**Background**

We supply driverless vehicles to machine builders, who fit them into their own transport lines. They need a low tractor that drives under a loaded cart, couples to it and tows it on its own swivel castors. Routes are one-way loops indoors, marked with magnetic tape and floor tags.

**Goals**

- Tow a 350 kg cart at 1.2 m/s with a steady pull of 400 N.
- Couple or release in 2 s with nobody present, even when the catches are not yet quite overhead. Keep either state without power.
- Stop a full cart from full speed within 1.5 m.
- Run 10 hours on a charge.
- Turn, without a cart, inside a 3 m circle.
- Let one person free and push a dead vehicle without tools.

**Constraints**

- Carts: 600 mm clear between castors; underside 375 mm above the floor. Two catches for 32 mm pins lie on the centre line, 945 mm apart, and bear at 386 mm. Each may snatch with 1,000 N. The front catch is 350 mm behind the cart's front edge.
- Floor docks: 24 V, 40 A, with two sprung shoes 160 mm apart across the lane, 18 mm high when free.
- At most 1.9 m long and 320 kg.
- The outside is wiped wet every day. It is never hosed.
- Vehicles travel by lorry with everything fitted; allow for jolts that throw loose masses upward with 1 g.
- The vehicle must be fit for assessment to ISO 3691-4.
- Volume is 120 a year. Material and labour should stay under €15,000 each.
- The maker is a sheet-metal and machining shop. It has no paint line, and will not pay for moulds or dies at this volume.

## Design

**What the cart asks of the tractor**

The cart rolls on its own castors, so the tractor carries only itself: about 250 kg, or 2.5 kN.

- Pull: 400 N at a 200 mm wheel is 40 N m.
- Stop: 250 + 350 = 600 kg must stop on what the drive tyre grips, which I estimate at 570 N. That gives 570/600 = 0.95 m/s², and 1.2²/(2 × 0.95) = 0.76 m plus reaction time.
- Snatch: 1,000 N on a raised pin, 386 mm up. The cart's push in a stop is only 350 × 0.95 = 333 N.
- Energy: I estimate a mean draw of 220 W, so ten hours need 2.2 kWh.

**Choices that set the layout**

| Question | Chosen | Set aside, and why |
|---|---|---|
| Drive | One steered drive wheel, two fixed rear wheels | Two driven wheels with castors halve the pull on each, but need a second traction motor, reducer and brake. With more than three wheels they also need springing to stay on the floor |
| Moving a pin | A spring raises it, a crank presses it down | A motor that pushes the pin up stalls against the cart's underside if the catch is not overhead. A spring waits |
| Battery | Two 12 V, 120 Ah glass-mat lead batteries | Lithium is lighter, but dearer; the mass limit leaves room for 70 kg of lead |
| Skin | Bare brushed stainless 304 | Painted steel needs a paint line, and chips |

The batteries lie side by side between the axles, with the controls over the rear wheels and the steered drive in the nose. The wheelbase is 930 mm. The front pin is 570 mm behind the nose, so the scanner and stop button stand clear ahead of a coupled cart.

**Pulling and stopping with one wheel**

The motor gives 2.4 N m. Through a 20:1 hub reducer that is 2.4 × 20 × 0.94 = 45 N m, or 450 N at the tyre. This leaves 50 N for the tractor's own rolling, 2% of its weight. The reducer is rated for 150 N m against a 120 N m peak, and for 5 kN of wheel load, twice the whole vehicle's weight. A 4 N m spring-applied brake holds 4 × 20/0.1 = 800 N, so the tyre sets the stopping distance.

**Turning on the spot**

The steering axis passes through the middle of the tyre, so traction puts no torque on the steering. Scrubbing a 60 mm wide tyre takes about 570 N × 15 mm = 9 N m. A 50:1 gearmotor and a 100:20 gear pair give 60 N m, at 60°/s. The fork hangs from a crossed roller bearing of 76.8 kN static rating under a 12 mm bridge. It steers ±90°, with rubber buffers at ±97°.

**Pins that wait for their catch**

The spring pushes with about 88 N when the pin is down and 46 N when it is up. Less the pin's 14 N, the crank works against 74 N × 31.5 mm = 2.3 N m at most; its gearmotor gives 5 N m. Half a turn at 180°/s takes one second. At bottom dead centre the crank holds the pin down without current, and the spring holds it up. At the top the roller stands 3 mm clear of the follower, so the landing blow goes into a rubber ring and not into the gearmotor.

At the bush's mouth the pin is a tube, 32 mm outside and 16 mm inside: 1,000 N × 45.5 mm / 3,016 mm³ = 15 MPa. The bulkhead that carries the pin's housing is the weaker piece. At 10 mm thick I estimate 105 MPa. At 5 mm it would see four times that, beyond the yield of 304. The third bulkhead carries no pin and stays at 5 mm.

**Pieces without moulds or dies**

| Pieces | Material | Process and what it asks |
|---|---|---|
| Floor pan, rails, flat bulkheads | 304, 5 mm; 10 mm at the pins | Laser; rails and bulkheads are slotted into each other, so they locate themselves for welding |
| Walls, bands, brow, hatch | 304, 2 mm | Laser, fold or roll; single curves only |
| Lid | 304, 3 mm | Laser, one fold |
| Bridge | 304, 12 mm | Laser with stock in the bore; bore and dowel holes milled in one set-up |
| Fork leg | S355, 20 mm | Laser with stock, then mill |
| Gears, rotor shaft | 42CrMo4 | Turn; hob the gears; harden and grind the shaft's seal track |
| Hubs, rim, spigot, end shield | C45 | Turn |
| Motor housing, brake cover | 6061-T6 | Turn, then mill flats |
| Pin and gear housings | 6061-T6 | Mill from block |
| Tow pins, rods, axles | 303 | Turn |
| Bushes, contact blocks, glide plate | Acetal | Turn; laser and mill |
| Control plate | 5052-H32, 4 mm | Laser, tap |
| Encoder shrouds | PETG | Print |
| Bumper | Polyurethane foam | Rout, spray a skin |

Motors, reducers, bearings, cast-on tyres, sensors, controllers and switchgear are bought.

**Wires through a turning fork**

The motor's leads rise through the steering bearing on a sheet-metal horn. They then lie in a 420 mm loop on an acetal plate, so steering bends the loop rather than twisting it tightly. Phase wires are 6 mm² for 29 A. The loom for traction and steering runs along the right rail, and the one for the front pin and the nose along the left.

**Finding the way, charging, and stopping safely**

A tape sensor under the nose and a tag reader under the tail guide it. Two copper contacts, 160 mm apart, lie 14 mm above the floor and press the dock's shoes down 4 mm; 15° ramps lead the shoes in. The scanner, bumper and stop button reach the safety controller, which cuts drive power and closes the brake. A ratchet lever in the left side releases the brake by cable.

**Building it and getting back in**

The frame and skins are welded first. Rear wheels go in from below; then come the bumper, floor sensors and pin units. The whole steered drive is lowered in as one unit, followed by controls, batteries, hood, hatch and lid. For a change of drive tyre, the lid, hatch and hood come off, the drive is unplugged and its release cable unhooked, six M10 screws are undone, and two eye bolts lift it out. The batteries lift straight up once the lid, their leads and the bar are off.

**Check against the brief**

- Speed: met at 24 V, where 2,400 rpm / 20 on a 200 mm wheel gives 1.26 m/s. At 22 V, where the board switches off, it would be about 1.15 m/s; the motor needs a faster winding, or the buyer must accept that.
- Pull: just missed at the likelier mass of 270 kg, else to be tested. The 450 N at the tyre, less about 50 N for the tractor's own rolling, leaves 400 N with nothing to spare, and the grip is an estimate. At 270 kg the rolling takes 53 N and the pull falls just short, so the motor needs a higher rating.
- Coupling: 1 s of the 2 s for a free stroke, held without power both ways. The creep to a catch not yet overhead, and the friction of a pin that the cart leans on, must still be worked out.
- Snatch: pin 15 MPa; the bulkhead's 105 MPa is to be tested.
- Stop within 1.5 m: 0.76 m plus reaction, to be tested.
- Ten hours: 24 V × 120 Ah = 2.88 kWh against 2.2 kWh, but only 2.3 kWh once the battery is worn to 80%; the mean draw is to be tested. Towing at 400 N takes 450 N × 1.2 m/s = 540 W at the tyre. With about 20% lost in the drive and 50 W for the electronics that is 725 W, which the battery gives for 4 hours at most. Running empty takes 125 W by the same sum, so 220 W allows such towing for under a sixth of the shift; the buyer must say whether that is enough, or a dearer lithium battery must replace the lead, which already fills its bay.
- Turning: met. The nose sweeps a radius of 1,303 mm, a 2.61 m circle.
- Dead vehicle: missed if it dies coupled or with its wheel turned, else to be tested. The hand lever frees the brake without tools; under a coupled cart it must be reached from the side. The steering has no hand release, so a wheel that stopped at an angle makes the vehicle roll in a curve. The pins have none either, so a vehicle that dies coupled must be pushed together with its cart. Both pins need a hand lever that draws and latches them down, and the steering a fixed hand crank that is out of gear until it is used, all reached from the side; the forces have to be worked out.
- Cart: height met, width to be tested. The model is 534 mm wide over the side lamps and 347 mm high at the stop button, under the cart's 375 mm, and the raised pins, 945 mm apart like the catches, reach 401 mm. The bumper that the sides still need must share (600 − 520)/2 = 40 mm a side with the steering error on the way in between the castors.
- Docks: met on geometry and the 24 V, 40 A circuit.
- Length: met, 1,683 mm; a tail bumper as deep as the nose's adds 48 mm.
- Mass: about 250 kg by estimate. A sum of the pieces comes nearer 270 kg, still under 320 kg; to be weighed.
- Wet wiping: met on materials. The bare stainless skin stands it. The screws of the lid, hatch, service port, charging socket and scanner slot and the four plugs in the lifting points are stainless too, because blackened steel would rust there. The lid's battery vent would not stand a hose; if a wet cloth drips through it in a trial, it needs a drip guard.
- Lorry jolts: the battery bar sees about 60 MPa; the rest is to be tested.
- ISO 3691-4: missed so far, then to be tested. The only scanner looks ahead, so the swing of the tail and of both sides is unwatched, and the steering has no brake. A bumper with a ribbon switch must go round the tail and along both sides up to the nose's own, and turns be slowed until it stops in time; that speed, and whether the steering needs a brake to hold its angle in a stop, have to be tested. The model below has none of the changes in this list yet, and must not be released without them.
- Cost: not costed; material and labour at 120 a year must be added up against the €15,000 before release. Lead batteries, a single traction drive and the absence of moulds, dies and paint serve it.

design.py (build123d, millimetres) builds the pieces and their assembly, and ends with product, the parts list, where each made piece names the folder of its shop programs. Its other words: bodies: what moves as one, the first standing still; joins: how the copies of a body hold; joints: a tree, each at 0 in the pose drawn; holds_by: the pair that keeps a setting, or hand, or load; couples: gears, screws, belts and cables; followers: pushed along until they touch; rolls: how it runs on the floor; springs: their two ends; cables: drawn only; order: each copy with the way it comes from, and how far; show: about six seconds of the product at work; along: threaded on before the wire is fixed; flexes: a piece that bends as the hinge; yearly: how many are made in a year; spec: the ratings, loads, sizes and flows of such a product; drives: what moves each axis; tools: tool points with their payload; unit: two parts of one bought reducer or screw; harnesses: wires and cables with their ends, holds and runs, cut to length; tolerances: datums, sizes and fits that matter, by piece. Part 1 of 5:

FILE: design.py
"""Drive-under pin tractor: an automated guided vehicle on one steered drive wheel and two rear wheels, with two tow pins.

x runs forward from the tail, y to the left, z up from the floor.
"""
from collections import namedtuple
from math import acos, asin, atan2, cos, degrees, hypot, pi, radians, sin, sqrt, tan

from build123d import *


# ---------------------------------------------------------------- Standards and common features
PITCH = {3: 0.5, 4: 0.7, 5: 0.8, 6: 1, 8: 1.25, 10: 1.5, 12: 1.75, 20: 2.5}  # ISO 261, coarse
FREE = {3: 3.4, 4: 4.5, 5: 5.5, 6: 6.6, 8: 9, 10: 11}  # ISO 273 clearance holes
SINK = 2.24  # ISO 10642 head, in thread diameters
DOWEL_SLIP = 6.03  # the hole of a 6 mm dowel in the piece that comes off
LEAD_IN = 0.8  # chamfer at the mouth of a milled bore
RUN_OUT = 3  # pitches of core hole under a blind thread
UP, DOWN, AHEAD, BACK, LEFT, RIGHT = (0, 0, 1), (0, 0, -1), (1, 0, 0), (-1, 0, 0), (0, 1, 0), (0, -1, 0)
SIDES = (1, -1)  # left, right
STANDING = (Align.CENTER, Align.CENTER, Align.MIN)

# Like holes: kind is "drill", "ream", "tap", "blind tap" or "countersink"; spots are their mouths.
Holes = namedtuple("Holes", "kind d depth along spots pitch", defaults=[None])

# DIN 6885 keys: the shaft, the key's width and length, its depth in the shaft and in the hub.
Key = namedtuple("Key", "shaft width length sunk rise")
KEY, CRANK_KEY = Key(14, 5, 16, 3, 2.3), Key(8, 3, 14, 1.8, 1.4)  # 42 mm gearboxes come with a key one size up on their 8 mm shaft


def polar(radius, angle):
    return radius * cos(radians(angle)), radius * sin(radians(angle))


def bolt_circle(diameter, count, start=0):
    return [polar(diameter / 2, start + k * 360 / count) for k in range(count)]


def corners(length, width, x=0, y=0):
    return [(x + i * length / 2, y + j * width / 2) for i in SIDES for j in SIDES]


def from_axis(spots, centre):
    return [(centre[0] + x, centre[1] + y) for x, y in spots]


def level(spots, z):
    return [(x, y, z) for x, y in spots]


def facing(spot, way):
    """A place whose +z points that way."""
    square = {UP: (0, 0, 0), DOWN: (180, 0, 0), AHEAD: (0, 90, 0), BACK: (0, -90, 0), LEFT: (-90, 0, 0), RIGHT: (90, 0, 0)}
    return Location(spot, square[way]) if way in square else Plane(spot, z_dir=way).location


def span(x0, x1, y0, y1, radius=0, mode=Mode.ADD):
    """Sketch feature: a rectangle between limits."""
    with Locations(((x0 + x1) / 2, (y0 + y1) / 2)):
        if radius:
            RectangleRounded(abs(x1 - x0), abs(y1 - y0), radius, mode=mode)
        else:
            Rectangle(abs(x1 - x0), abs(y1 - y0), mode=mode)


def pierce(d, spots):
    """Sketch feature: round holes."""
    with Locations(*spots):
        Circle(d / 2, mode=Mode.SUBTRACT)


def disc(d, z0, z1, mode=Mode.ADD):
    """Part feature: a cylinder between two heights."""
    with Locations((0, 0, z0)):
        Cylinder(d / 2, z1 - z0, align=STANDING, mode=mode)


def hexagon(flats, z0, z1, mode=Mode.ADD):
    """Part feature: a hexagon between two heights."""
    with BuildSketch(Plane.XY.offset(z0)) as section:
        RegularPolygon(flats / 2, 6, major_radius=False)
    extrude(section.sketch, amount=z1 - z0, mode=mode)


def drill(*rows):
    """Part feature: holes. Threads are drawn at their major diameter."""
    for row in rows:
        with Locations(*[facing(spot, row.along) for spot in row.spots]):
            Cylinder((FREE[row.d] if row.kind == "countersink" else row.d) / 2, row.depth, align=STANDING, mode=Mode.SUBTRACT)
            if row.kind == "blind tap":
                Cylinder((row.d - PITCH[row.d]) / 2, row.depth + RUN_OUT * PITCH[row.d], align=STANDING, mode=Mode.SUBTRACT)
            if row.kind == "countersink":
                Cone(SINK * row.d / 2, 0, SINK * row.d / 2, align=STANDING, mode=Mode.SUBTRACT)


def keyed_bore(z0, z1, key=KEY):
    """Part feature: a bore with its keyway toward +x."""
    with BuildSketch(Plane.XY.offset(z0)) as section:
        Circle(key.shaft / 2)
        span(0, key.shaft / 2 + key.rise, -key.width / 2, key.width / 2)
    extrude(section.sketch, amount=z1 - z0, mode=Mode.SUBTRACT)


def keyseat(z, key=KEY):
    """Part feature: a keyseat in a shaft, toward +x."""
    with BuildSketch(Plane.YZ.offset(key.shaft / 2 - key.sunk)) as seat:
        with Locations((0, z)):
            SlotOverall(key.length, key.width, rotation=90)
    extrude(seat.sketch, amount=key.sunk, mode=Mode.SUBTRACT)


def chamfered(profile):
    """The points (radius, z) of a turned profile, which is given as (diameter, z) or (diameter, z, chamfer)."""
    points, out = [Vector(p[0] / 2, p[1]) for p in profile], []
    for k, (given, p) in enumerate(zip(profile, points)):
        neighbours = points[k - 1], points[(k + 1) % len(points)]
        out += [p + (q - p).normalized() * given[2] for q in neighbours] if len(given) > 2 else [p]
    return [(p.X, p.Y) for p in out]


def turn(profile):
    """Part feature: a profile revolved about z."""
    with BuildSketch(Plane.XZ) as section:
        with BuildLine():
            Polyline(*chamfered(profile), close=True)
        make_face()
    revolve(section.sketch, axis=Axis.Z)


def folded(plane, points, thickness, radius):
    """The section of a folded sheet: its middle line runs through the points, with this inner radius, or one of a list, at each."""
    radii = radius if isinstance(radius, list) else [radius] * (len(points) - 2)
    with BuildSketch(plane) as section:
        with BuildLine() as middle:
            FilletPolyline(*points, radius=[r + thickness / 2 for r in radii])
        trace(middle.line.edges(), line_width=thickness)
    return section.sketch


# ---------------------------------------------------------------- Skin
LENGTH, HALF, DECK, CLEARANCE = 1635, 260, 340, 30
SKIN, LID_T, LIP_RADIUS = 2, 3, 4
INSIDE = HALF - SKIN
WALL_TOP = DECK - LID_T
NOSE_BOW, NOSE_CORNER, TAIL_BOW, TAIL_CORNER = 520, 85, 800, 70  # radii in plan
LINK = 3  # flat between two rolled radii
TAIL_SEAM, LID_END, HOOD_SEAM = 100, 1152, 1412
STEP_X = LID_END - LID_T  # the nose top begins under the lid's lip
NOSE_TOP = 322
NOSE_UNDER = NOSE_TOP - SKIN
CREASE_X, BROW_SLOPE, BROW_RADIUS = 1495, 13, 2300
SILL, SLOT_TOP, SLOT_TAIL = 122, 173, 153  # heights of the scanner slot and of its narrow tails
SLOT_RAMP = (1488, 1504)  # where a tail opens into the slot
PIN_X = (1065, 120)
PIN_RING, PIN_SQUARE = 84, 80
LUG_Y, LUG_NOTCH = 235, 48
VENT_X, VENT_SLOT, VENT_PITCH, VENT_COUNT = 758, (36, 4), 9, 26
POCKET_X, POCKET_L, POCKET_DEPTH, POCKET_FLOOR, POCKET_SPOT = 680, 120, 45, 292, (-42, 17)
LEDGE_T, LEDGE_W, LEDGE_Z, SEAL_W, SEAL_T, FOAM_T = 4, 20, 329, 12, 6, 3
POCKET_H = LEDGE_Z - POCKET_FLOOR
SERVICE_X, SERVICE_FLOOR = 510, POCKET_FLOOR - SKIN  # the switch pocket in the left wall, clear of the battery bay
ISOLATOR_SPOT, INLET_SPOT = [(x, POCKET_DEPTH - SKIN, POCKET_H / 2) for x in (-33, 27)]
INLET_BODY, INLET_NOSE, INLET_FLANGE, INLET_SCREWS = (40, 16, 45), 20, (60, 28, 2), [(25, 0), (-25, 0)]  # socket for charging by hand, with pilot contacts
# The brake's release lever, in the front end of the left pocket: its pivot, and about that its case, screws and switch socket
RELEASE_SPOT, RELEASE_X, RELEASE_H, RELEASE_SCREW_X, RELEASE_SOCKET_X = (-40, 17, POCKET_H / 2), (-30, 19), 24, (-22, 6), -8
RELEASE_BACK, RELEASE_FOOT = RELEASE_SPOT[1] + SKIN - POCKET_DEPTH, 8.5
# It swings out of the pocket and winds 25 of wire on its quadrant: 15 for the brake's lever, the rest for free play and the cable's lost motion
QUADRANT_R, RELEASE_SWING, RELEASE_ARM, RELEASE_PIVOT = 16, 90, (68, 9, 12), 6
PANEL_HOLE, STOP_HOLE = 16.2, 22.3  # 16 mm panel devices; IEC 60947-5-1 hole for the stop button
TAIL_LAMP, SIDE_LAMP, LAMP_PLATE = (150, 289), (1470, 245), (50, 76)  # x and z; the plate's size
STATUS_Z, STATUS_HOLE = 258, 8
STOP_X, RESET = 1558, (1473, -55)
HATCH_X, HATCH_L, HATCH_W, HATCH_CORNER = 1312, 224, 440, 14
HATCH_H = DECK - NOSE_TOP
HATCH_SCREWS = corners(HATCH_L - 2 * HATCH_CORNER, HATCH_W - 2 * HATCH_CORNER)
HATCH_OPENING, HATCH_POST, HATCH_GAP = (196, 360), HATCH_H - SKIN, 0.5  # the hatch stands on four posts, with its rim clear of the nose top
HOOD_SCREWS = corners(160, 390, 1305)
DISPLAY, DISPLAY_OPENING, DISPLAY_FRAME, DISPLAY_STUD_GRID = (-10, -22), (102, 152), (132, 196), (112, 180)
DISPLAY_STUDS = corners(*DISPLAY_STUD_GRID)
PORT, PORT_OPENING, PORT_SCREWS = (-68, 146), (28, 36), corners(38, 54)
BUMPER_DEPTH, BUMPER_HALF, BUMPER_Z, BUMPER_H, BUMPER_START, BUMPER_EDGE = 48, 266, 22, 44, 1535, 6
BUMPER_RAIL_T, RIBBON_T, RIBBON_H, GROOVE_CUTTER, GROOVE_H = 4, 6, 16, 63, 20
BUMPER_RAIL_TURN, RIBBON_TURN = 75, 64  # degrees to which rail and ribbon switch follow both corners: the ribbon spans the body's whole width
RIBBON_WAY, RIBBON_HOLE, RIBBON_SOCKET = 17, 13, 12  # the ribbon's M8 socket: angle on the bow, hole, length
BUMPER_SCREW_ANGLES, BUMPER_SCREW_Z = [s * a for s in SIDES for a in (4, 13, 22)], 59
BUMPER_MID = BUMPER_Z + BUMPER_H / 2
BOW_X = LENGTH - NOSE_BOW  # centre of the nose's bow


def bow_edges(tip, way, bow, corner, inset, heading=90):
    """One end of the body in plan: a bow between two corner radii, which turn until they face so many degrees aside."""
    a = asin((HALF - corner) / hypot(bow - corner, LINK)) - atan2(LINK, bow - corner)
    edges, ends = [], []
    for s in SIDES:
        out, along = Vector(way * cos(a), s * sin(a)), Vector(-way * sin(a), s * cos(a))
        end = Vector(tip - way * bow, 0) + out * (bow - inset)
        start = end + along * LINK
        side = start + (Vector(polar(way, way * s * heading)) - out) * (corner - inset)
        edges += [Edge.make_line(end, start), Edge.make_tangent_arc(start, along, side)]
        if heading == 90:
            edges.append(Edge.make_line(side, (LENGTH / 2, side.Y)))
        ends.append(end)
    return edges + [Edge.make_three_point_arc(ends[0], (tip - way * inset, 0), ends[1])]


def plan(inset=0):
    """The body's outline from above."""
    face = Face(Wire(bow_edges(LENGTH, 1, NOSE_BOW, NOSE_CORNER, inset) + bow_edges(0, -1, TAIL_BOW, TAIL_CORNER, inset))).clean()
    return face if face.normal_at().Z > 0 else -face


def band(x0, x1, z):
    """The skin's section between two stations."""
    with BuildSketch(Plane.XY.offset(z)) as section:
        add(plan())
        add(plan(SKIN), mode=Mode.SUBTRACT)
        span(x0, x1, -2 * HALF, 2 * HALF, mode=Mode.INTERSECT)
    return section.sketch


def brow_roll(inset):
    """The leaning cylinder that the brow is rolled to."""
    crown = Location((CREASE_X, 0, NOSE_TOP), (0, BROW_SLOPE, 0))
    return Solid.make_cylinder(BROW_RADIUS - inset, 2 * HALF, Plane(crown * facing((-HALF, 0, -BROW_RADIUS), AHEAD)))


def before_crease():
    """In plan, all that lies ahead of the curve in which the brow meets the flat nose top."""
    y = HALF + 5
    x = CREASE_X - (BROW_RADIUS - sqrt(BROW_RADIUS ** 2 - y ** 2)) / sin(radians(BROW_SLOPE))
    with BuildSketch() as region:
        with BuildLine():
            Polyline((x, -y), (LENGTH + 5, -y), (LENGTH + 5, y), (x, y))
            ThreePointArc((x, y), (CREASE_X, 0), (x, -y))
        make_face()
    return region.sketch


def on_bow(angle, radius, z, way):
    """A place on the nose's bow, facing out (AHEAD) or in (BACK)."""
    return Location((BOW_X, 0, z), (0, 0, angle)) * facing((radius, 0, 0), way)


def bow_strip(radius, thickness, height, arc):
    """Part feature: a strip bent about z, from this inner radius, over arc degrees to each side of +x."""
    with BuildSketch(Plane.XZ.rotated((0, 0, -arc))) as section:
        span(radius, radius + thickness, -height / 2, height / 2)
    revolve(section.sketch, axis=Axis.Z, revolution_arc=2 * arc)


STOP_PLACE = Location((STOP_X, 0, NOSE_TOP - (STOP_X - CREASE_X) * tan(radians(BROW_SLOPE))), (0, BROW_SLOPE, 0))


def make_side_wall():
    with BuildPart() as wall:
        with BuildSketch(Plane.XZ) as blank:
            span(TAIL_SEAM, STEP_X - 0.5, CLEARANCE, WALL_TOP)
            fillet(blank.vertices().group_by(Axis.X)[-1].sort_by(Axis.Y)[-1], LIP_RADIUS)  # under the lid's lip
            span(TAIL_SEAM, HOOD_SEAM, CLEARANCE, NOSE_UNDER)
            span(POCKET_X - POCKET_L / 2, POCKET_X + POCKET_L / 2, POCKET_FLOOR, DECK + 10, 3, Mode.SUBTRACT)
            pierce(PANEL_HOLE, [TAIL_LAMP])
        extrude(amount=SKIN / 2, both=True)
    return wall.part


def make_service_wall():
    with BuildPart() as wall:  # the left side wall
        add(make_side_wall())
        with BuildSketch(Plane.XZ):
            span(SERVICE_X - POCKET_L / 2, SERVICE_X + POCKET_L / 2, SERVICE_FLOOR, SERVICE_FLOOR + POCKET_H, 3)
        extrude(amount=SKIN, both=True, mode=Mode.SUBTRACT)
    return wall.part


def make_tail_band():
    with BuildPart() as tail:
        extrude(band(-1, TAIL_SEAM, CLEARANCE), amount=WALL_TOP - CLEARANCE)
    return tail.part


def bumper_holes(kind, d, radius, thickness):
    """The holes for the bumper rail's screws, through a sheet with this outer radius."""
    places = [on_bow(angle, radius, BUMPER_SCREW_Z, BACK) for angle in BUMPER_SCREW_ANGLES]
    return [Holes(kind, d, thickness + 0.1, tuple(place.z_axis.direction), [tuple(place.position)]) for place in places]


BAND_HOLES = bumper_holes("drill", FREE[4] + 0.5, NOSE_BOW, SKIN)


def make_lower_nose_band():
    with BuildPart() as lower:
        extrude(band(HOOD_SEAM, LENGTH + 1, CLEARANCE), amount=SLOT_TAIL - CLEARANCE)
        with BuildSketch(Plane.XZ):
            Polygon((SLOT_RAMP[0], SLOT_TAIL), (SLOT_RAMP[1], SILL), (LENGTH + 1, SILL), (LENGTH + 1, SLOT_TAIL), align=None)
        extrude(amount=HALF + 1, both=True, mode=Mode.SUBTRACT)
        drill(*BAND_HOLES)
        with Locations(on_bow(RIBBON_WAY, NOSE_BOW, BUMPER_MID, AHEAD)):
            Cylinder(RIBBON_HOLE / 2, 4 * SKIN, mode=Mode.SUBTRACT)  # for the ribbon switch's socket
    return lower.part


def make_upper_nose_band():
    with BuildPart() as upper:
        extrude(band(HOOD_SEAM + 0.5, LENGTH + 1, SLOT_TOP), amount=NOSE_UNDER - SLOT_TOP)
        add(brow_roll(SKIN), mode=Mode.INTERSECT)
        drill(Holes("drill", PANEL_HOLE, 2 * HALF, LEFT, [(SIDE_LAMP[0], -HALF, SIDE_LAMP[1])]))
        with Locations(on_bow(0, NOSE_BOW, STATUS_Z, AHEAD)):
            Cylinder(STATUS_HOLE / 2, 4 * SKIN, mode=Mode.SUBTRACT)
    return upper.part


def make_nose_top():
    with BuildPart() as top:
        with BuildSketch():
            add(plan())
            span(STEP_X, LENGTH, -2 * HALF, 2 * HALF, mode=Mode.INTERSECT)
            add(before_crease(), mode=Mode.SUBTRACT)
            with Locations((HATCH_X, 0)):
                RectangleRounded(*HATCH_OPENING, 12, mode=Mode.SUBTRACT)
            pierce(FREE[6], HOOD_SCREWS)
            pierce(FREE[5], from_axis(HATCH_SCREWS, (HATCH_X, 0)))
            pierce(PANEL_HOLE, [RESET])
        extrude(amount=SKIN)
    return top.part


def make_brow():
    with BuildPart() as room:
        with BuildSketch(Plane.XY.offset(SLOT_TOP)):
            add(plan())
            add(before_crease(), mode=Mode.INTERSECT)
        extrude(amount=DECK - SLOT_TOP)
        add(brow_roll(SKIN), mode=Mode.INTERSECT)
    with BuildPart() as brow:
        thicken(room.faces().sort_by(Axis.Z)[-1], amount=SKIN)
        with Locations(STOP_PLACE):
            Cylinder(STOP_HOLE / 2, 4 * SKIN, mode=Mode.SUBTRACT)
    return brow.part


def make_lid():
    lip, top = LID_END - LID_T / 2, DECK - LID_T / 2
    with BuildPart() as lid:
        extrude(folded(Plane.XZ, [(-1, top), (lip, top), (lip, NOSE_TOP + 1)], LID_T, LIP_RADIUS), amount=HALF + 1, both=True)
        with BuildSketch(Plane.XY.offset(NOSE_TOP)):
            add(plan())
            for x in PIN_X:
                pierce(PIN_RING + 2, [(x, 0)])
                pierce(10, corners(PIN_SQUARE, PIN_SQUARE, x))
                with Locations((x, HALF), (x, -HALF)):  # lifting points
                    SlotCenterToCenter(2 * (HALF - LUG_Y), LUG_NOTCH, rotation=90, mode=Mode.SUBTRACT)
            with Locations((VENT_X, 0)), GridLocations(0, VENT_PITCH, 1, VENT_COUNT):  # battery vent
                SlotOverall(*VENT_SLOT, mode=Mode.SUBTRACT)
        extrude(amount=2 * HATCH_H, mode=Mode.INTERSECT)
    return lid.part


def make_side_pocket():
    """Back and ends of the pocket; its open side lies on y = 0."""
    x, y = (POCKET_L + SKIN) / 2, POCKET_DEPTH - SKIN / 2
    with BuildPart() as pocket:
        extrude(folded(Plane.XY, [(-x, 0), (-x, y), (x, y), (x, 0)], SKIN, SKIN), amount=POCKET_H, dir=UP)
    return pocket.part


def make_release_pocket():
    x, y, z = RELEASE_SPOT
    with BuildPart() as pocket:  # the left one carries the brake's release lever
        add(make_side_pocket())
        drill(Holes("drill", 6, SKIN, BACK, [(-POCKET_L / 2, y + QUADRANT_R, z)]),  # for the cable's casing
              Holes("drill", 12, SKIN, RIGHT, [(x - RELEASE_SOCKET_X, POCKET_DEPTH, z)]),
              Holes("drill", FREE[5], SKIN, RIGHT, [(x - at, POCKET_DEPTH, z) for at in RELEASE_SCREW_X]))
    return pocket.part


def make_switch_pocket():
    with BuildPart() as pocket:  # it carries the isolator and the charging socket
        add(make_side_pocket())
        drill(Holes("drill", PANEL_HOLE, SKIN, LEFT, [ISOLATOR_SPOT]))
        with BuildSketch(facing(INLET_SPOT, LEFT)):
            RectangleRounded(INLET_BODY[0] + 1, INLET_BODY[1] + 1, 2)
            with Locations(*INLET_SCREWS):
                Circle(FREE[3] / 2)
        extrude(amount=SKIN, mode=Mode.SUBTRACT)
    return pocket.part


def make_pocket_plate():
    with BuildPart() as plate:  # floor and roof of the switch pocket
        with BuildSketch() as blank:
            span(-POCKET_L / 2 - SKIN, POCKET_L / 2 + SKIN, 0, POCKET_DEPTH)
            fillet(blank.vertices().group_by(Axis.Y)[-1], 2 * SKIN)
        extrude(amount=SKIN / 2, both=True)
    return plate.part


def make_pocket_floor():
    with BuildPart() as floor:
        add(make_pocket_plate())
        with Locations(POCKET_SPOT):
            Hole(PANEL_HOLE / 2)
    return floor.part


def make_hatch_top():
    with BuildPart() as top:
        with BuildSketch():
            RectangleRounded(HATCH_L, HATCH_W, HATCH_CORNER)
            pierce(FREE[5] + 1, HATCH_SCREWS)
            with Locations(DISPLAY):
                RectangleRounded(*DISPLAY_OPENING, 4, mode=Mode.SUBTRACT)
            with Locations(PORT):
                RectangleRounded(*PORT_OPENING, 3, mode=Mode.SUBTRACT)
                pierce(FREE[3], PORT_SCREWS)
        extrude(amount=-SKIN)
    return top.part


def make_hatch_rim():
    """Half of the hatch's upright edge."""
    x, y = (HATCH_L - SKIN) / 2, (HATCH_W - SKIN) / 2
    with BuildPart() as rim:
        extrude(folded(Plane.XY, [(0, -y), (x, -y), (x, y), (0, y)], SKIN, HATCH_CORNER - SKIN), amount=HATCH_POST - HATCH_GAP, dir=UP)
    return rim.part


def make_display_gasket():
    with BuildPart() as gasket:  # drawn free; the display squeezes it by a third
        with BuildSketch():
            RectangleRounded(*DISPLAY_FRAME, 5)
            RectangleRounded(*DISPLAY_OPENING, 4, mode=Mode.SUBTRACT)
            pierce(9, DISPLAY_STUDS)
        extrude(amount=-FOAM_T)
    return gasket.part


def make_lamp_plate():
    with BuildPart() as plate:
        with BuildSketch():
            RectangleRounded(*LAMP_PLATE, 4)
            pierce(PANEL_HOLE, [(0, 0)])
        extrude(amount=SKIN)
    return plate.part


def bumper_blank():
    with BuildSketch() as blank:
        with Locations((BOW_X, 0)):
            Circle(NOSE_BOW + BUMPER_DEPTH)
        span(BUMPER_START, 2 * LENGTH, -BUMPER_HALF, BUMPER_HALF, mode=Mode.INTERSECT)
        fillet([v for v in blank.vertices() if abs(v.Y) > HALF and v.X > BUMPER_START + 1], 20)
    return blank.sketch


def nose_line(outset, heading):
    """In plan, a line round the nose, so far outside the skin."""
    return Wire(bow_edges(LENGTH, 1, NOSE_BOW, NOSE_CORNER, -outset, heading))


def groove_path():
    return nose_line(BUMPER_RAIL_T + RIBBON_T - GROOVE_CUTTER / 2, RIBBON_TURN)


def on_bumper_face(edge):
    middle = edge @ 0.5
    return abs(middle.Y) > BUMPER_HALF - 0.5 or hypot(middle.X - BOW_X, middle.Y) > NOSE_BOW + BUMPER_DEPTH / 2


def make_bumper():
    with BuildPart() as bumper:  # polyurethane foam under a sprayed skin; with rail and ribbon it comes off as one
        extrude(bumper_blank(), amount=BUMPER_H / 2, both=True)
        rims = bumper.edges().group_by(Axis.Z)
        fillet((rims[0] + rims[-1]).filter_by(on_bumper_face), BUMPER_EDGE)
        extrude(plan(-BUMPER_RAIL_T), amount=BUMPER_H, both=True, mode=Mode.SUBTRACT)
        with BuildSketch():  # groove for the ribbon switch
            SlotArc(groove_path(), GROOVE_CUTTER)
        extrude(amount=GROOVE_H / 2, both=True, mode=Mode.SUBTRACT)
    return bumper.part


BUMPER_RAIL_HOLES = bumper_holes("tap", 4, NOSE_BOW + BUMPER_RAIL_T, BUMPER_RAIL_T)


def nose_strip(outset, thickness, heading):
    """In plan, a strip laid round the nose, so far outside the skin."""
    inner, outer = nose_line(outset, heading), nose_line(outset + thickness, heading)
    ends = [Edge.make_line(*[side.vertices().sort_by(Axis.Y)[k] for side in (inner, outer)]) for k in (0, -1)]
    return Face(Wire([*inner.edges(), *outer.edges(), *ends]))


def make_bumper_rail():
    with BuildPart() as rail:
        extrude(Pos(0, 0, BUMPER_Z) * nose_strip(0, BUMPER_RAIL_T, BUMPER_RAIL_TURN), amount=BUMPER_H, dir=UP)
        drill(*BUMPER_RAIL_HOLES)
        with Locations(on_bow(RIBBON_WAY, NOSE_BOW, BUMPER_MID, AHEAD)):
            Cylinder(RIBBON_HOLE / 2, 3 * BUMPER_RAIL_T, mode=Mode.SUBTRACT)
    return rail.part


# The V-shaped bulkhead that closes the scanner slot, and the scanner's place.
VEE_X, VEE_HALF, VEE_ANGLE, VEE_T = 1522, 66, 30, 4
SCANNER_L, SCANNER_W, SCANNER_Z, SCANNER_BODY, SCANNER_H, SCANNER_CAP = 104, 102, 82, 48, 116, 94
SCANNER_X = VEE_X + SCANNER_L / 2
SILL_PLAY, SILL_POSTS = 0.5, [(1605, 73), (1550, 230), (1505, 125)]  # the sills unscrew, to reach the plugs and screws under them


def vee_x(y, behind=0):
    """x of the nose bulkhead's wing at y, so far behind its front face."""
    return VEE_X - (abs(y) - VEE_HALF) * tan(radians(VEE_ANGLE)) - behind / cos(radians(VEE_ANGLE))


def vee_line(y, behind):
    knee = VEE_HALF - behind * tan(radians(VEE_ANGLE / 2))
    return [(vee_x(y, behind), y), (VEE_X - behind, knee), (VEE_X - behind, -knee), (vee_x(y, behind), -y)]


def make_slot_sill():
    """One half of the slot's floor; turned over, it is the other."""
    with BuildPart() as sill:
        with BuildSketch():
            Polygon(*vee_line(HALF, -SILL_PLAY), (LENGTH, -HALF), (LENGTH, HALF), align=None)
            add(plan(SKIN + SILL_PLAY), mode=Mode.INTERSECT)
            span(0, LENGTH, SCANNER_W / 2 + 2, HALF, mode=Mode.INTERSECT)
            pierce(7.5, SILL_POSTS)
        extrude(amount=SKIN / 2, both=True)
    return sill.part


def make_hood_floor():
    with BuildPart() as floor:
        with BuildSketch():
            Polygon(*vee_line(HALF, VEE_T), (LENGTH, -HALF), (LENGTH, HALF), align=None)
            add(plan(SKIN), mode=Mode.INTERSECT)
            span(HOOD_SEAM + 1, LENGTH, -HALF, HALF, mode=Mode.INTERSECT)
            pierce(SCANNER_CAP + 5, [(SCANNER_X, 0)])
        extrude(amount=SKIN)
    return floor.part


# ---------------------------------------------------------------- Welded frame
PLATE, PIN_PLATE = 5, 10  # the pin bulkheads carry the cart's snatch: 105 MPa at 1000 N
FLOOR_TOP = CLEARANCE + PLATE
STEER_X, WHEELBASE, TRACK = 1310, 930, 430
AXLE_X = STEER_X - WHEELBASE
RAIL_Y, RAIL_TOP, RAIL_START = 205, 263, 130  # inner face, top edge, rear end
HALVING_Z, HALVING_PLAY = 150, 0.4
PIN_BLOCK, PIN_BLOCK_W = 100, 108
PIN_WALL = (PIN_BLOCK + PIN_PLATE) / 2  # from a pin to the middle of its bulkhead
BULKHEAD_X, BULKHEAD_T = (PIN_X[1] + PIN_WALL, 587.5, PIN_X[0] - PIN_WALL), (PIN_PLATE, PLATE, PIN_PLATE)
TOWER_HALF, EAR_Y = 70, 226  # the looms pass a bulkhead between its tower and its ears
SADDLE_Z, EDGE_GUARD_Y, EDGE_GUARD = RAIL_TOP - 3, 140, (116, 8, 11)  # the edge between them, and its guard under the battery leads
BULKHEAD_WINDOW, PIN_WINDOW = (75, 180, 70, 230), (75, 180, 70, 190)
RAIL_WINDOWS = [(200, 265, 70, 160), (495, 560, 70, 160), (620, 785, 80, 215), (815, 980, 80, 215), (1045, 1200, 80, 215), (1230, 1390, 80, 205)]
TIE_X, LOW_TIE, TIE_SLOT, TIE_BAR = (420, 555, 695, 835, 960, 1045), (1330, RAIL_WINDOWS[-1][2]), (14, 6), 6
WELL_L, WELL_Y, DRIVE_WELL = 180, 125, 196
SEAT_T, SEAT_Z = 8, 162
BOX_TOP, BOX_WAY, BOX_HOLE, BOX_BORE = SEAT_Z + SEAT_T / 2, (175.5, 152), 16, 4.2  # wheel box; y and z of the grommet for the encoder's cable
FORK_Y, FORK_W = 206.5, 77  # middle and inner width of a rear wheel's fork
FORK_SCREWS = corners(100, 26, 0, FORK_Y)
CONTROL_POSTS = corners(160, 388, AXLE_X)
GUIDE_X, GUIDE_BODY, GUIDE_SCREWS = 1560, (28, 210, 9), [(0, 113), (0, -113)]  # it reads 200 across the track, and passes over the dock's shoes
GUIDE_SOCKET = (0, 35, 22)
READER_X, READER_BODY, READER_SCREWS = 240, (60, 60, 14), [(0, 39), (0, -39)]
READER_SOCKET = (0, READER_BODY[1] / 2, READER_BODY[2] + 4)
SOUNDER_AT, SOUNDER_D, SOUNDER_L = (372, 70), 28, 32
CHARGE_SPOTS = [(520, s * 80) for s in SIDES]  # plus and minus, in the lanes between the drive tyre and the rear tyres
CHARGE_WINDOW, CHARGE_SCREWS = (84, 40), corners(80, 62)
STRAP_AT, STRAP = (250, 150), (25, 3)  # antistatic strap
SILL_SPOTS = [(x, s * y) for s in SIDES for x, y in SILL_POSTS]
SCANNER_SCREWS = [(y, SCANNER_Z + z) for y in (36, -36) for z in (12, 36)]
VEE_WINDOW_Y, VEE_WINDOW_Z, VEE_WINDOW = 234, 80, 35
CABLE_WAY = Location((vee_x(VEE_WINDOW_Y), VEE_WINDOW_Y, VEE_WINDOW_Z), (0, 0, VEE_ANGLE)) * facing((0, 0, 0), BACK)
BRIDGE_SEAT_X, BRIDGE_SEAT_W, BRIDGE_SEAT_H = (-150, 85), 30, 25  # from the steering axis
BRIDGE_SEAT_Y = RAIL_Y + PLATE + BRIDGE_SEAT_W / 2
BRIDGE_SCREW_X, BRIDGE_DOWEL_X = (-132.5, -32.5, 67.5), -82.5
LUG_X, LUG_SPAN, LUG_T = (-(PIN_BLOCK / 2 + PIN_PLATE), 26), (-28, INSIDE - LUG_Y), 12

FLOOR_HOLES = [
    Holes("tap", 4, PLATE, DOWN, [(at + x, y, PLATE) for at, spots in ((GUIDE_X, GUIDE_SCREWS), (READER_X, READER_SCREWS)) for x, y in spots]),
    Holes("tap", 5, PLATE, DOWN, level([(u + x, v + y) for u, v in CHARGE_SPOTS for x, y in CHARGE_SCREWS] + [STRAP_AT], PLATE)),
    Holes("tap", 6, PLATE, DOWN, level(SILL_SPOTS, PLATE)),
]
WHEEL_SEAT_HOLES = [Holes("tap", 6, SEAT_T, DOWN, [(x - AXLE_X, y, SEAT_T) for x, y in CONTROL_POSTS if y > 0])]
BRIDGE_SEAT_HOLES = [
    Holes("tap", 10, BRIDGE_SEAT_H, DOWN, [(x, 0, 0) for x in BRIDGE_SCREW_X]),
    Holes("ream", 8, BRIDGE_SEAT_H, DOWN, [(BRIDGE_DOWEL_X, 0, 0)]),
]
LUG_HOLES = [Holes("tap", 12, LUG_T, DOWN, [(0, 0, LUG_T / 2)])]  # for a DIN 580 eye bolt M12

# Batteries and what holds them
BATTERY_X, BATTERY, BATTERY_GAP, POLE = 797, (408, 177, 220), 2, (170, 55)
POLE_D, POLE_H, GRIP_X, GRIP_WELL, GRIP_BAR = 20, 3, 105, (80, 100, 32), (18, 100, 10)  # two carrying handles lie flush in the lid
TRAY_L, TRAY_HALF, TRAY_H = 410, 182, 35
BATTERY_Z = FLOOR_TOP + SKIN
BATTERY_TOP = BATTERY_Z + BATTERY[2]
ROD_D, ROD_L, BATTERY_ROD_Y = 12, 230, 192
BAR_L, BAR_W, BAR_H, BAR_T, PAD = 400, 44, 20, 3, (30, 350, 12)
ROD_HOLES = [Holes("blind tap", 6, 15, UP, [(0, 0, 0)]), Holes("blind tap", 6, 15, DOWN, [(0, 0, ROD_L)])]


def make_floor_pan():
    with BuildPart() as pan:
        with BuildSketch():
            add(plan(SKIN))
            for s in SIDES:  # rear wheel wells
                span(AXLE_X - WELL_L / 2, AXLE_X + WELL_L / 2, s * WELL_Y, s * (HALF + 20), 10, Mode.SUBTRACT)
            pierce(DRIVE_WELL, [(STEER_X, 0)])
            pierce(SOUNDER_D + 0.5, [SOUNDER_AT])
            for spots, size in (([(GUIDE_X, 0)], GUIDE_BODY), ([(READER_X, 0)], READER_BODY), (CHARGE_SPOTS, CHARGE_WINDOW)):
                with Locations(*spots):
                    RectangleRounded(size[0] + 2, size[1] + 2, 3, mode=Mode.SUBTRACT)
            pierce(FREE[6], [(BATTERY_X, s * BATTERY_ROD_Y) for s in SIDES])
        extrude(amount=PLATE)
        drill(*FLOOR_HOLES)
    return pan.part


def make_rail():
    end = vee_x(RAIL_Y + PLATE, VEE_T)
    with BuildPart() as rail:
        with BuildSketch(Plane.XZ):
            Polygon((RAIL_START, FLOOR_TOP), (end, FLOOR_TOP), (end, SLOT_TOP - 2), (STEER_X + BRIDGE_SEAT_X[1] + 5, RAIL_TOP), (RAIL_START, RAIL_TOP), align=None)
            span(AXLE_X - WELL_L / 2 - 3, AXLE_X + WELL_L / 2 + 3, 0, SEAT_Z + SEAT_T, 3, Mode.SUBTRACT)  # wheel arch
            for x, thickness in zip(BULKHEAD_X, BULKHEAD_T):
                span(x - thickness / 2, x + thickness / 2 + HALVING_PLAY, HALVING_Z, DECK, mode=Mode.SUBTRACT)
            for window in RAIL_WINDOWS:
                span(*window, 20, Mode.SUBTRACT)
            with Locations(*[(x, edge - TIE_BAR - TIE_SLOT[1] / 2) for x, edge in [LOW_TIE] + [(x, RAIL_TOP) for x in TIE_X]]):  # for cable ties
                SlotOverall(*TIE_SLOT, mode=Mode.SUBTRACT)
        extrude(amount=PLATE / 2, both=True)
    return rail.part


def bulkhead_outline(ear_top, window):
    y0, y1, z0, z1 = window
    with BuildSketch(Plane.YZ) as outline:
        span(-INSIDE, INSIDE, FLOOR_TOP, ear_top)
        span(-TOWER_HALF, TOWER_HALF, FLOOR_TOP, WALL_TOP)
        for s in SIDES:
            span(s * TOWER_HALF, s * EAR_Y, SADDLE_Z, DECK + 20, 10, Mode.SUBTRACT)
            span(s * RAIL_Y, s * (RAIL_Y + PLATE + HALVING_PLAY), 0, HALVING_Z + 0.5, mode=Mode.SUBTRACT)
            span(s * y0, s * y1, z0, z1, 20, Mode.SUBTRACT)
    return outline.sketch


def make_bulkhead():
    with BuildPart() as bulkhead:
        extrude(bulkhead_outline(LEDGE_Z, BULKHEAD_WINDOW), amount=PLATE / 2, both=True)
    return bulkhead.part


def make_pin_bulkhead():
    with BuildPart() as bulkhead:
        extrude(bulkhead_outline(WALL_TOP - LUG_T, PIN_WINDOW), amount=PIN_PLATE / 2, both=True)
        drill(*PIN_BULKHEAD_HOLES)
    return bulkhead.part


def make_nose_bulkhead():
    with BuildPart() as vee:
        extrude(folded(Plane.XY.offset(FLOOR_TOP), vee_line(INSIDE - 1.5, VEE_T / 2), VEE_T, 5), amount=SLOT_TOP - 1 - FLOOR_TOP, dir=UP)
        drill(Holes("drill", FREE[5], VEE_T, BACK, [(VEE_X, y, z) for y, z in SCANNER_SCREWS]))
        with Locations(CABLE_WAY):
            Cylinder(VEE_WINDOW / 2, 3 * VEE_T, mode=Mode.SUBTRACT)
    return vee.part


def make_wheel_seat():
    with BuildPart() as seat:
        with BuildSketch():
            span(-WELL_L / 2, WELL_L / 2, WELL_Y, INSIDE, 3)
            pierce(FREE[8], FORK_SCREWS)
        extrude(amount=SEAT_T)
        drill(*WHEEL_SEAT_HOLES)
    return seat.part


def wheel_box(s):
    """With the seat and the side wall it shuts a rear wheel off from the control bay."""
    x, y = (WELL_L + SKIN) / 2, WELL_Y - SKIN / 2
    with BuildPart() as box:
        extrude(folded(Plane.XY.offset(FLOOR_TOP), [(-x, s * INSIDE), (-x, s * y), (x, s * y), (x, s * INSIDE)], SKIN, SKIN), amount=BOX_TOP - FLOOR_TOP, dir=UP)
        drill(Holes("drill", BOX_HOLE, SKIN, AHEAD, [(WELL_L / 2, s * BOX_WAY[0], BOX_WAY[1])]))
    return box.part


def make_left_wheel_box():
    return wheel_box(1)


def make_right_wheel_box():
    return wheel_box(-1)


def make_bridge_seat():
    with BuildPart() as seat:
        with BuildSketch():
            span(*BRIDGE_SEAT_X, -BRIDGE_SEAT_W / 2, BRIDGE_SEAT_W / 2)
        extrude(amount=-BRIDGE_SEAT_H)
        drill(*BRIDGE_SEAT_HOLES)
    return seat.part


def make_lifting_lug():
    with BuildPart() as lug:
        with BuildSketch():
            span(*LUG_X, *LUG_SPAN, 3)
        extrude(amount=LUG_T / 2, both=True)
        drill(*LUG_HOLES)
    return lug.part


LEDGE_X, LEDGE_L = (BULKHEAD_X[0] + BULKHEAD_X[2]) / 2, BULKHEAD_X[2] - BULKHEAD_X[0] - PIN_PLATE - 1


def ledge_outline(width):
    """A strip along the side wall, which lies on y = 0. It passes behind the pocket, where fingers reach under the lid."""
    margin, x = (LEDGE_W - width) / 2, POCKET_X - LEDGE_X
    half, back = POCKET_L / 2 + margin, POCKET_DEPTH - SKIN + margin
    with BuildSketch() as outline:
        span(-LEDGE_L / 2, LEDGE_L / 2, margin, margin + width)
        span(x - half - width, x + half + width, margin, back + width, 6)
        span(x - half, x + half, -LEDGE_W, back, SKIN, Mode.SUBTRACT)
    return outline.sketch


def make_lid_ledge():
    with BuildPart() as ledge:
        extrude(ledge_outline(LEDGE_W), amount=LEDGE_T / 2, both=True)
    return ledge.part


def make_lid_seal():
    with BuildPart() as seal:  # drawn free; the lid squeezes it by a third
        extrude(ledge_outline(SEAL_W), amount=SEAL_T / 2, both=True)
    return seal.part


def make_edge_guard():
    length, width, height = EDGE_GUARD
    with BuildPart() as guard:  # it grips the plate, whose edge lies on z = 0
        with BuildSketch(Plane.XZ):
            span(-width / 2, width / 2, 2 - height, 2, 1)
            span(-PLATE / 2, PLATE / 2, -height, 0, mode=Mode.SUBTRACT)
        extrude(amount=length / 2, both=True)
    return guard.part


def make_battery_tray():
    y, z = TRAY_HALF + SKIN / 2, SKIN / 2
    with BuildPart() as tray:
        extrude(folded(Plane.YZ, [(-y, TRAY_H), (-y, z), (y, z), (y, TRAY_H)], SKIN, SKIN), amount=TRAY_L / 2, both=True)
    return tray.part


def make_battery_bar():
    x, z = (BAR_W - BAR_T) / 2, BAR_T / 2
    with BuildPart() as bar:
        extrude(folded(Plane.XZ, [(-x, BAR_H), (-x, z), (x, z), (x, BAR_H)], BAR_T, 4), amount=BAR_L / 2, both=True)
        drill(Holes("drill", FREE[6], BAR_T, UP, [(0, s * BATTERY_ROD_Y, 0) for s in SIDES]))
    return bar.part


def make_battery_pad():
    with BuildPart() as pad:  # drawn free; the bar squeezes it by a third
        Box(*PAD, align=STANDING)
    return pad.part


def make_tie_rod():
    with BuildPart() as rod:
        disc(ROD_D, 0, ROD_L)
        drill(*ROD_HOLES)
    return rod.part


# ---------------------------------------------------------------- Tow pin units, about the pin's axis
PIN_D, PIN_STROKE, PIN_TOP, PIN_FOOT_Z, PIN_FOOT_D, OVERTRAVEL = 32, 60, DECK + 1, 175, 44, 1.5
# A rising pin lands with a rubber ring on the housing's shoulder, and the roller lifts clear of the follower
PIN_BUFFER_BORE, PIN_BUFFER_T, STOP_SHOULDER, SHOULDER_BORE, ROLLER_CLEAR = PIN_D - 0.5, 6, 3, PIN_D + 2, 3
THROW, ROLLER_D, ROLLER_W, ROLLER_STUD = (PIN_STROKE + ROLLER_CLEAR) / 2, 16, 11, 16
CRANK_Z = PIN_FOOT_Z + ROLLER_D / 2 + THROW
CRANK_Y, CRANK_T, CRANK_W = 36, 10, 20
BLOCK_Z, BUSH_D, BUSH_FLANGE = 262, 40, 3.5
BUSH_LIP, LIP_SEAT, LIP_PLAY = 92, 2.5, 0.2  # the lid keeps the bush in by this lip
BLOCK_H = WALL_TOP - BLOCK_Z
BUSH_SEAT = BLOCK_H - STOP_SHOULDER
PIN_MOUNT, BRACKET_MOUNT = corners(44, 48, 0, 298), corners(40, 30, 0, 289)  # y and z on the bulkhead; x and z on the bracket
BRACKET_T, BRACKET_HALF, BRACKET_TOP, BRACKET_FOOT, BRACKET_EAR = 4, 42, 316, 64, 56
GUIDE_ROD_Y, FOLLOWER_T, FOLLOWER_BOX = -36, 8, (-40, 54, -48, 33)
FOLLOWER_Z = PIN_FOOT_Z - FOLLOWER_T
FOLLOWER_SCREWS, PIN_MOTOR_SCREWS = bolt_circle(34, 4, 45), bolt_circle(35, 4, 45)
PIN_SWITCHES = [(44, FOLLOWER_Z + FOLLOWER_T / 2 + lift) for lift in (PIN_STROKE, 0)]  # they see the follower's edge with the pin up, and down
SWITCH_HOLE, SWITCH_NUT, SWITCH_GAP, PIN_SWITCH_L, LIMIT_SWITCH_L = 12.2, 2.5, 1.5, 45, 35
# Each spring is pressed down on its own rod, which guides its whole free length, and caught by a 3 mm pin through the keeper hole. The pin is drawn when the unit is screwed together.
SPRING_ROD_D, SPRING_ROD_L, KEEPER_Z = 15, 230, FOLLOWER_Z - 4
CIRCLIP_GROOVE, CIRCLIP_AT, CIRCLIP_T, SPRING_WASHER = (14.3, 1.1), 2, 1, (15, 21, 1.5)  # DIN 471 ring and DIN 988 support washer under the spring
SPRING_D, SPRING_WIRE, SPRING_COILS, SPRING_FREE = 21, 2, 34, 225  # 46 N with the 14 N pin up, 88 N with it down
SPRING_Z = BRACKET_FOOT + CIRCLIP_AT + CIRCLIP_T + SPRING_WASHER[2]
SPRING_FITTED = FOLLOWER_Z - SPRING_Z
PIN_MOTOR_D, PIN_MOTOR_L, PIN_MOTOR_BOSS, PIN_SHAFT_D, PIN_SHAFT_L, CRANK_KEY_AT = 42, 131, 25, CRANK_KEY.shaft, 23, 15.5
PIN_MOTOR_Y, PIN_MOTOR_SOCKET = PIN_BLOCK_W / 2 + BRACKET_T, (-25, 0, 7 - PIN_MOTOR_L)
PIN_L, PIN_COLLAR, PIN_BORE = PIN_TOP - PIN_FOOT_Z, BLOCK_Z - PIN_FOOT_Z - PIN_STROKE - PIN_BUFFER_T, 16
PIN_BORE_L = BRACKET_FOOT + SPRING_ROD_L + OVERTRAVEL - PIN_FOOT_Z

TOW_PIN = [(PIN_BORE, 0, 0.5), (PIN_FOOT_D, 0, 0.5), (PIN_FOOT_D, PIN_COLLAR, 0.5), (PIN_D, PIN_COLLAR), (PIN_D, PIN_L, 2), (0, PIN_L), (0, PIN_BORE_L), (PIN_BORE, PIN_BORE_L)]
PIN_BUSH = [(PIN_D + 0.3, -BUSH_SEAT + 1, 1), (BUSH_D + 0.08, -BUSH_SEAT + 1, 1), (BUSH_D + 0.08, -LIP_SEAT), (BUSH_LIP, -LIP_SEAT, 0.5), (BUSH_LIP, -LIP_PLAY, 0.5),
            (PIN_RING, -LIP_PLAY), (PIN_RING, BUSH_FLANGE, 0.5), (PIN_D + 0.3, BUSH_FLANGE, 0.5)]
SPRING_ROD = [(0, 0), (SPRING_ROD_D, 0, 0.5), (SPRING_ROD_D, SPRING_ROD_L, 1.5), (0, SPRING_ROD_L)]
TOW_PIN_HOLES = [Holes("blind tap", 5, 10, UP, level(FOLLOWER_SCREWS, 0))]
KEEPER_HOLES = [Holes("drill", 3.2, SPRING_ROD_D, BACK, [(SPRING_ROD_D / 2, 0, KEEPER_Z - BRACKET_FOOT)])]
PIN_BULKHEAD_HOLES = [Holes("countersink", 8, PIN_PLATE, AHEAD, [(-PIN_PLATE / 2, y, z) for y, z in PIN_MOUNT])]
PIN_HOUSING_HOLES = [
    Holes("blind tap", 8, 16, DOWN, level(corners(PIN_SQUARE, PIN_SQUARE), BLOCK_H)),
    Holes("drill", ROD_D + 0.5, BLOCK_H, DOWN, [(0, GUIDE_ROD_Y, BLOCK_H)]),
    Holes("blind tap", 8, 17, AHEAD, [(-PIN_BLOCK / 2, y, z - BLOCK_Z) for y, z in PIN_MOUNT]),
    Holes("blind tap", 6, 14, RIGHT, [(x, PIN_BLOCK_W / 2, z - BLOCK_Z) for x, z in BRACKET_MOUNT]),
]
PIN_BRACKET_HOLES = [Holes("drill", FREE[4], BRACKET_T, RIGHT, [(x, PIN_MOTOR_Y, CRANK_Z + z) for x, z in PIN_MOTOR_SCREWS])]
CRANK_HOLES = [
    Holes("ream", PIN_SHAFT_D, CRANK_T, DOWN, [(0, 0, CRANK_T)]),
    Holes("ream", 6, CRANK_T, DOWN, [(THROW, 0, CRANK_T)]),
    Holes("tap", 5, (CRANK_W - PIN_SHAFT_D) / 2 + 1, AHEAD, [(-CRANK_W / 2, 0, CRANK_T / 2)]),
]


def make_pin_housing():
    with BuildPart() as housing:
        with BuildSketch():
            RectangleRounded(PIN_BLOCK, PIN_BLOCK_W, 5)
            Circle(SHOULDER_BORE / 2, mode=Mode.SUBTRACT)
        extrude(amount=BLOCK_H)
        disc(BUSH_D, STOP_SHOULDER, BLOCK_H, Mode.SUBTRACT)
        disc(BUSH_LIP + 1, BLOCK_H - LIP_SEAT, BLOCK_H, Mode.SUBTRACT)
        chamfer(housing.faces().filter_by(Plane.XY).sort_by(Axis.Z)[-2].inner_wires()[0].edges(), LEAD_IN)
        drill(*PIN_HOUSING_HOLES)
    return housing.part


def make_pin_bush():
    with BuildPart() as bush:
        turn(PIN_BUSH)
    return bush.part


def make_tow_pin():
    with BuildPart() as pin:
        turn(TOW_PIN)
        drill(*TOW_PIN_HOLES)
    return pin.part


def make_pin_buffer():
    """90 Shore A; it is stretched over the pin and lies on its collar."""
    with BuildPart() as ring:
        disc(PIN_FOOT_D, 0, PIN_BUFFER_T)
        Hole(PIN_BUFFER_BORE / 2)
    return ring.part


def make_follower_plate():
    with BuildPart() as plate:
        with BuildSketch():
            span(*FOLLOWER_BOX, 4)
            pierce(PIN_BORE, [(0, 0)])
            pierce(FREE[5] + 0.5, FOLLOWER_SCREWS)
            with Locations((0, FOLLOWER_BOX[2])):  # a fork on the tie rod keeps the pin from turning
                SlotCenterToCenter(2 * (GUIDE_ROD_Y - FOLLOWER_BOX[2] + 1), ROD_D + 0.4, rotation=90, mode=Mode.SUBTRACT)
        extrude(amount=FOLLOWER_T)
    return plate.part


def make_pin_bracket():
    y, z = PIN_MOTOR_Y - BRACKET_T / 2, BRACKET_FOOT - BRACKET_T / 2
    with BuildPart() as bracket:
        extrude(folded(Plane.YZ, [(y, BRACKET_TOP), (y, z), (FOLLOWER_BOX[2], z)], BRACKET_T, 5), amount=BRACKET_EAR, both=True)
        with BuildSketch(Plane.XZ):
            span(-BRACKET_HALF, BRACKET_HALF, 0, BRACKET_TOP, 6)
            span(0, BRACKET_EAR, PIN_SWITCHES[1][1] - 14, PIN_SWITCHES[0][1] + 14, 6)
            pierce(PIN_MOTOR_BOSS + 0.3, [(0, CRANK_Z)])
            pierce(FREE[6], BRACKET_MOUNT)
            pierce(SWITCH_HOLE, PIN_SWITCHES)
        extrude(amount=PIN_BLOCK, both=True, mode=Mode.INTERSECT)
        drill(Holes("drill", 7, BRACKET_T, DOWN, level([(0, 0), (0, GUIDE_ROD_Y)], BRACKET_FOOT)), *PIN_BRACKET_HOLES)
    return bracket.part


def make_spring_rod():
    with BuildPart() as rod:
        turn(SPRING_ROD)
        disc(SPRING_ROD_D, CIRCLIP_AT, CIRCLIP_AT + CIRCLIP_GROOVE[1], Mode.SUBTRACT)
        disc(CIRCLIP_GROOVE[0], CIRCLIP_AT, CIRCLIP_AT + CIRCLIP_GROOVE[1])
        drill(ROD_HOLES[0], *KEEPER_HOLES)
    return rod.part


def make_circlip():
    eyes = [polar(9, s * 20) for s in SIDES]
    with BuildPart() as ring:  # DIN 471, 15 x 1
        with BuildSketch():
            with Locations((-0.5, 0)):
                Circle(8.85)
            with Locations(*eyes):
                Circle(1.9)
            pierce(1.7, eyes)
            pierce(CIRCLIP_GROOVE[0], [(0, 0)])
            span(0, SPRING_ROD_D, -1, 1, mode=Mode.SUBTRACT)
        extrude(amount=CIRCLIP_T)
    return ring.part


def make_pin_spring():
    with BuildPart() as spring:
        disc(SPRING_D, 0, SPRING_FITTED)
        disc(SPRING_D - 2 * SPRING_WIRE, 0, SPRING_FITTED, Mode.SUBTRACT)
    return spring.part

def crank_outline():
    with BuildSketch() as outline:
        span(-CRANK_W / 2, THROW + ROLLER_D / 2, -CRANK_W / 2, CRANK_W / 2)
        fillet(outline.vertices().group_by(Axis.X)[-1], ROLLER_D / 2)
        fillet(outline.vertices().group_by(Axis.X)[0], 4)
    return outline.sketch


def make_crank():
    with BuildPart() as crank:
        extrude(crank_outline(), amount=CRANK_T)
        drill(*CRANK_HOLES)
        keyed_bore(0, CRANK_T, CRANK_KEY)  # the key carries the torque; the set screw only keeps the crank on
    return crank.part


def make_cam_roller():
    with BuildPart() as roller:  # stud-type track roller KR16
        turn([(0, -0.6 - ROLLER_W), (ROLLER_D, -0.6 - ROLLER_W, 0.3), (ROLLER_D, -0.6, 0.3), (12, -0.6), (12, 0), (6, 0), (6, ROLLER_STUD, 0.5), (0, ROLLER_STUD)])
    return roller.part


def make_pin_motor():
    with BuildPart() as motor:
        turn([(PIN_SHAFT_D + 0.2, 2.5), (PIN_MOTOR_BOSS, 2.5, 0.3), (PIN_MOTOR_BOSS, 0), (PIN_MOTOR_D, 0, 0.4), (PIN_MOTOR_D, -50), (41, -50), (41, -117, 1), (38, -117),
              (38, -PIN_MOTOR_L, 1), (0, -PIN_MOTOR_L), (0, -8), (PIN_SHAFT_D + 0.2, -8)])
        with Locations(facing(PIN_MOTOR_SOCKET, AHEAD)):  # six-way socket on the encoder cap
            Box(7, 18, 10, align=STANDING)
        drill(Holes("tap", 4, 8, DOWN, level(PIN_MOTOR_SCREWS, 0)))
    return motor.part


def make_pin_motor_shaft():
    with BuildPart() as shaft:
        turn([(0, -8), (PIN_SHAFT_D - 0.02, -8), (PIN_SHAFT_D - 0.02, PIN_SHAFT_L, 0.4), (0, PIN_SHAFT_L)])
        keyseat(CRANK_KEY_AT, CRANK_KEY)
    return shaft.part


# ---------------------------------------------------------------- Rear wheels; stations along the axle count from the wheel's middle
REAR_D, REAR_W, REAR_RIM = 150, 50, 120
WHEEL_BEARING, MOTOR_BEARING = (25, 52, 15), (17, 35, 10)  # 6205 and 6003
HUB_SEAT, TYRE_BOND = WHEEL_BEARING[1] - 0.02, 0.04  # N7 seat; the bonding coat under a tyre
MOTOR_SEAT = MOTOR_BEARING[1] + 0.02  # H7: only the inner rings are pressed, and the bearings have C3 clearance
FORK_T, FORK_HALF, FORK_NOSE = 5, 80, 30
FORK_OUT, FORK_IN = [FORK_Y + (s * FORK_W - TRACK) / 2 for s in SIDES]
LONG_SPACER, SHORT_SPACER, SPACER_D = 22, 5, 32
WHEEL_BEARING_AT = (FORK_IN + LONG_SPACER, FORK_OUT - SHORT_SPACER - WHEEL_BEARING[2])
MID_SPACER = WHEEL_BEARING_AT[1] - WHEEL_BEARING_AT[0] - WHEEL_BEARING[2]
SHROUD_FLOOR, SHROUD_PAD, SHROUD_WALL, SHROUD_GAP = 1.5, 2.5, 2.5, 1.5  # the cup that keeps swarf off the magnetic ring
RING_D, RING_BORE, RING_AT, HEAD_SIZE, HEAD_GAP = 102, 60, FORK_IN + SHROUD_PAD, (25, 35, 10), 0.5  # magnetic ring and its reading head
HEAD_X, HEAD_SCREWS = RING_D / 2 + HEAD_GAP, [(17, 14), (17, -14)]
SHROUD_SCREWS = [(s * (HEAD_X + x), y) for s in SIDES for x, y in HEAD_SCREWS]
AXLE_HEAD, AXLE_SHOULDER, AXLE_RELIEF, AXLE_END = FORK_OUT + FORK_T, FORK_IN - FORK_T - 1.5, 4.15, -84

REAR_HUB = [(HUB_SEAT, RING_AT, 0.5), (RING_BORE - 0.02, RING_AT, 0.5), (RING_BORE - 0.02, -REAR_W / 2), (REAR_RIM, -REAR_W / 2, 1), (REAR_RIM, REAR_W / 2, 1),
            (HUB_SEAT, REAR_W / 2, 0.5), (HUB_SEAT, WHEEL_BEARING_AT[1]), (45, WHEEL_BEARING_AT[1]), (45, WHEEL_BEARING_AT[1] - MID_SPACER + 0.3), (HUB_SEAT, WHEEL_BEARING_AT[1] - MID_SPACER + 0.3)]
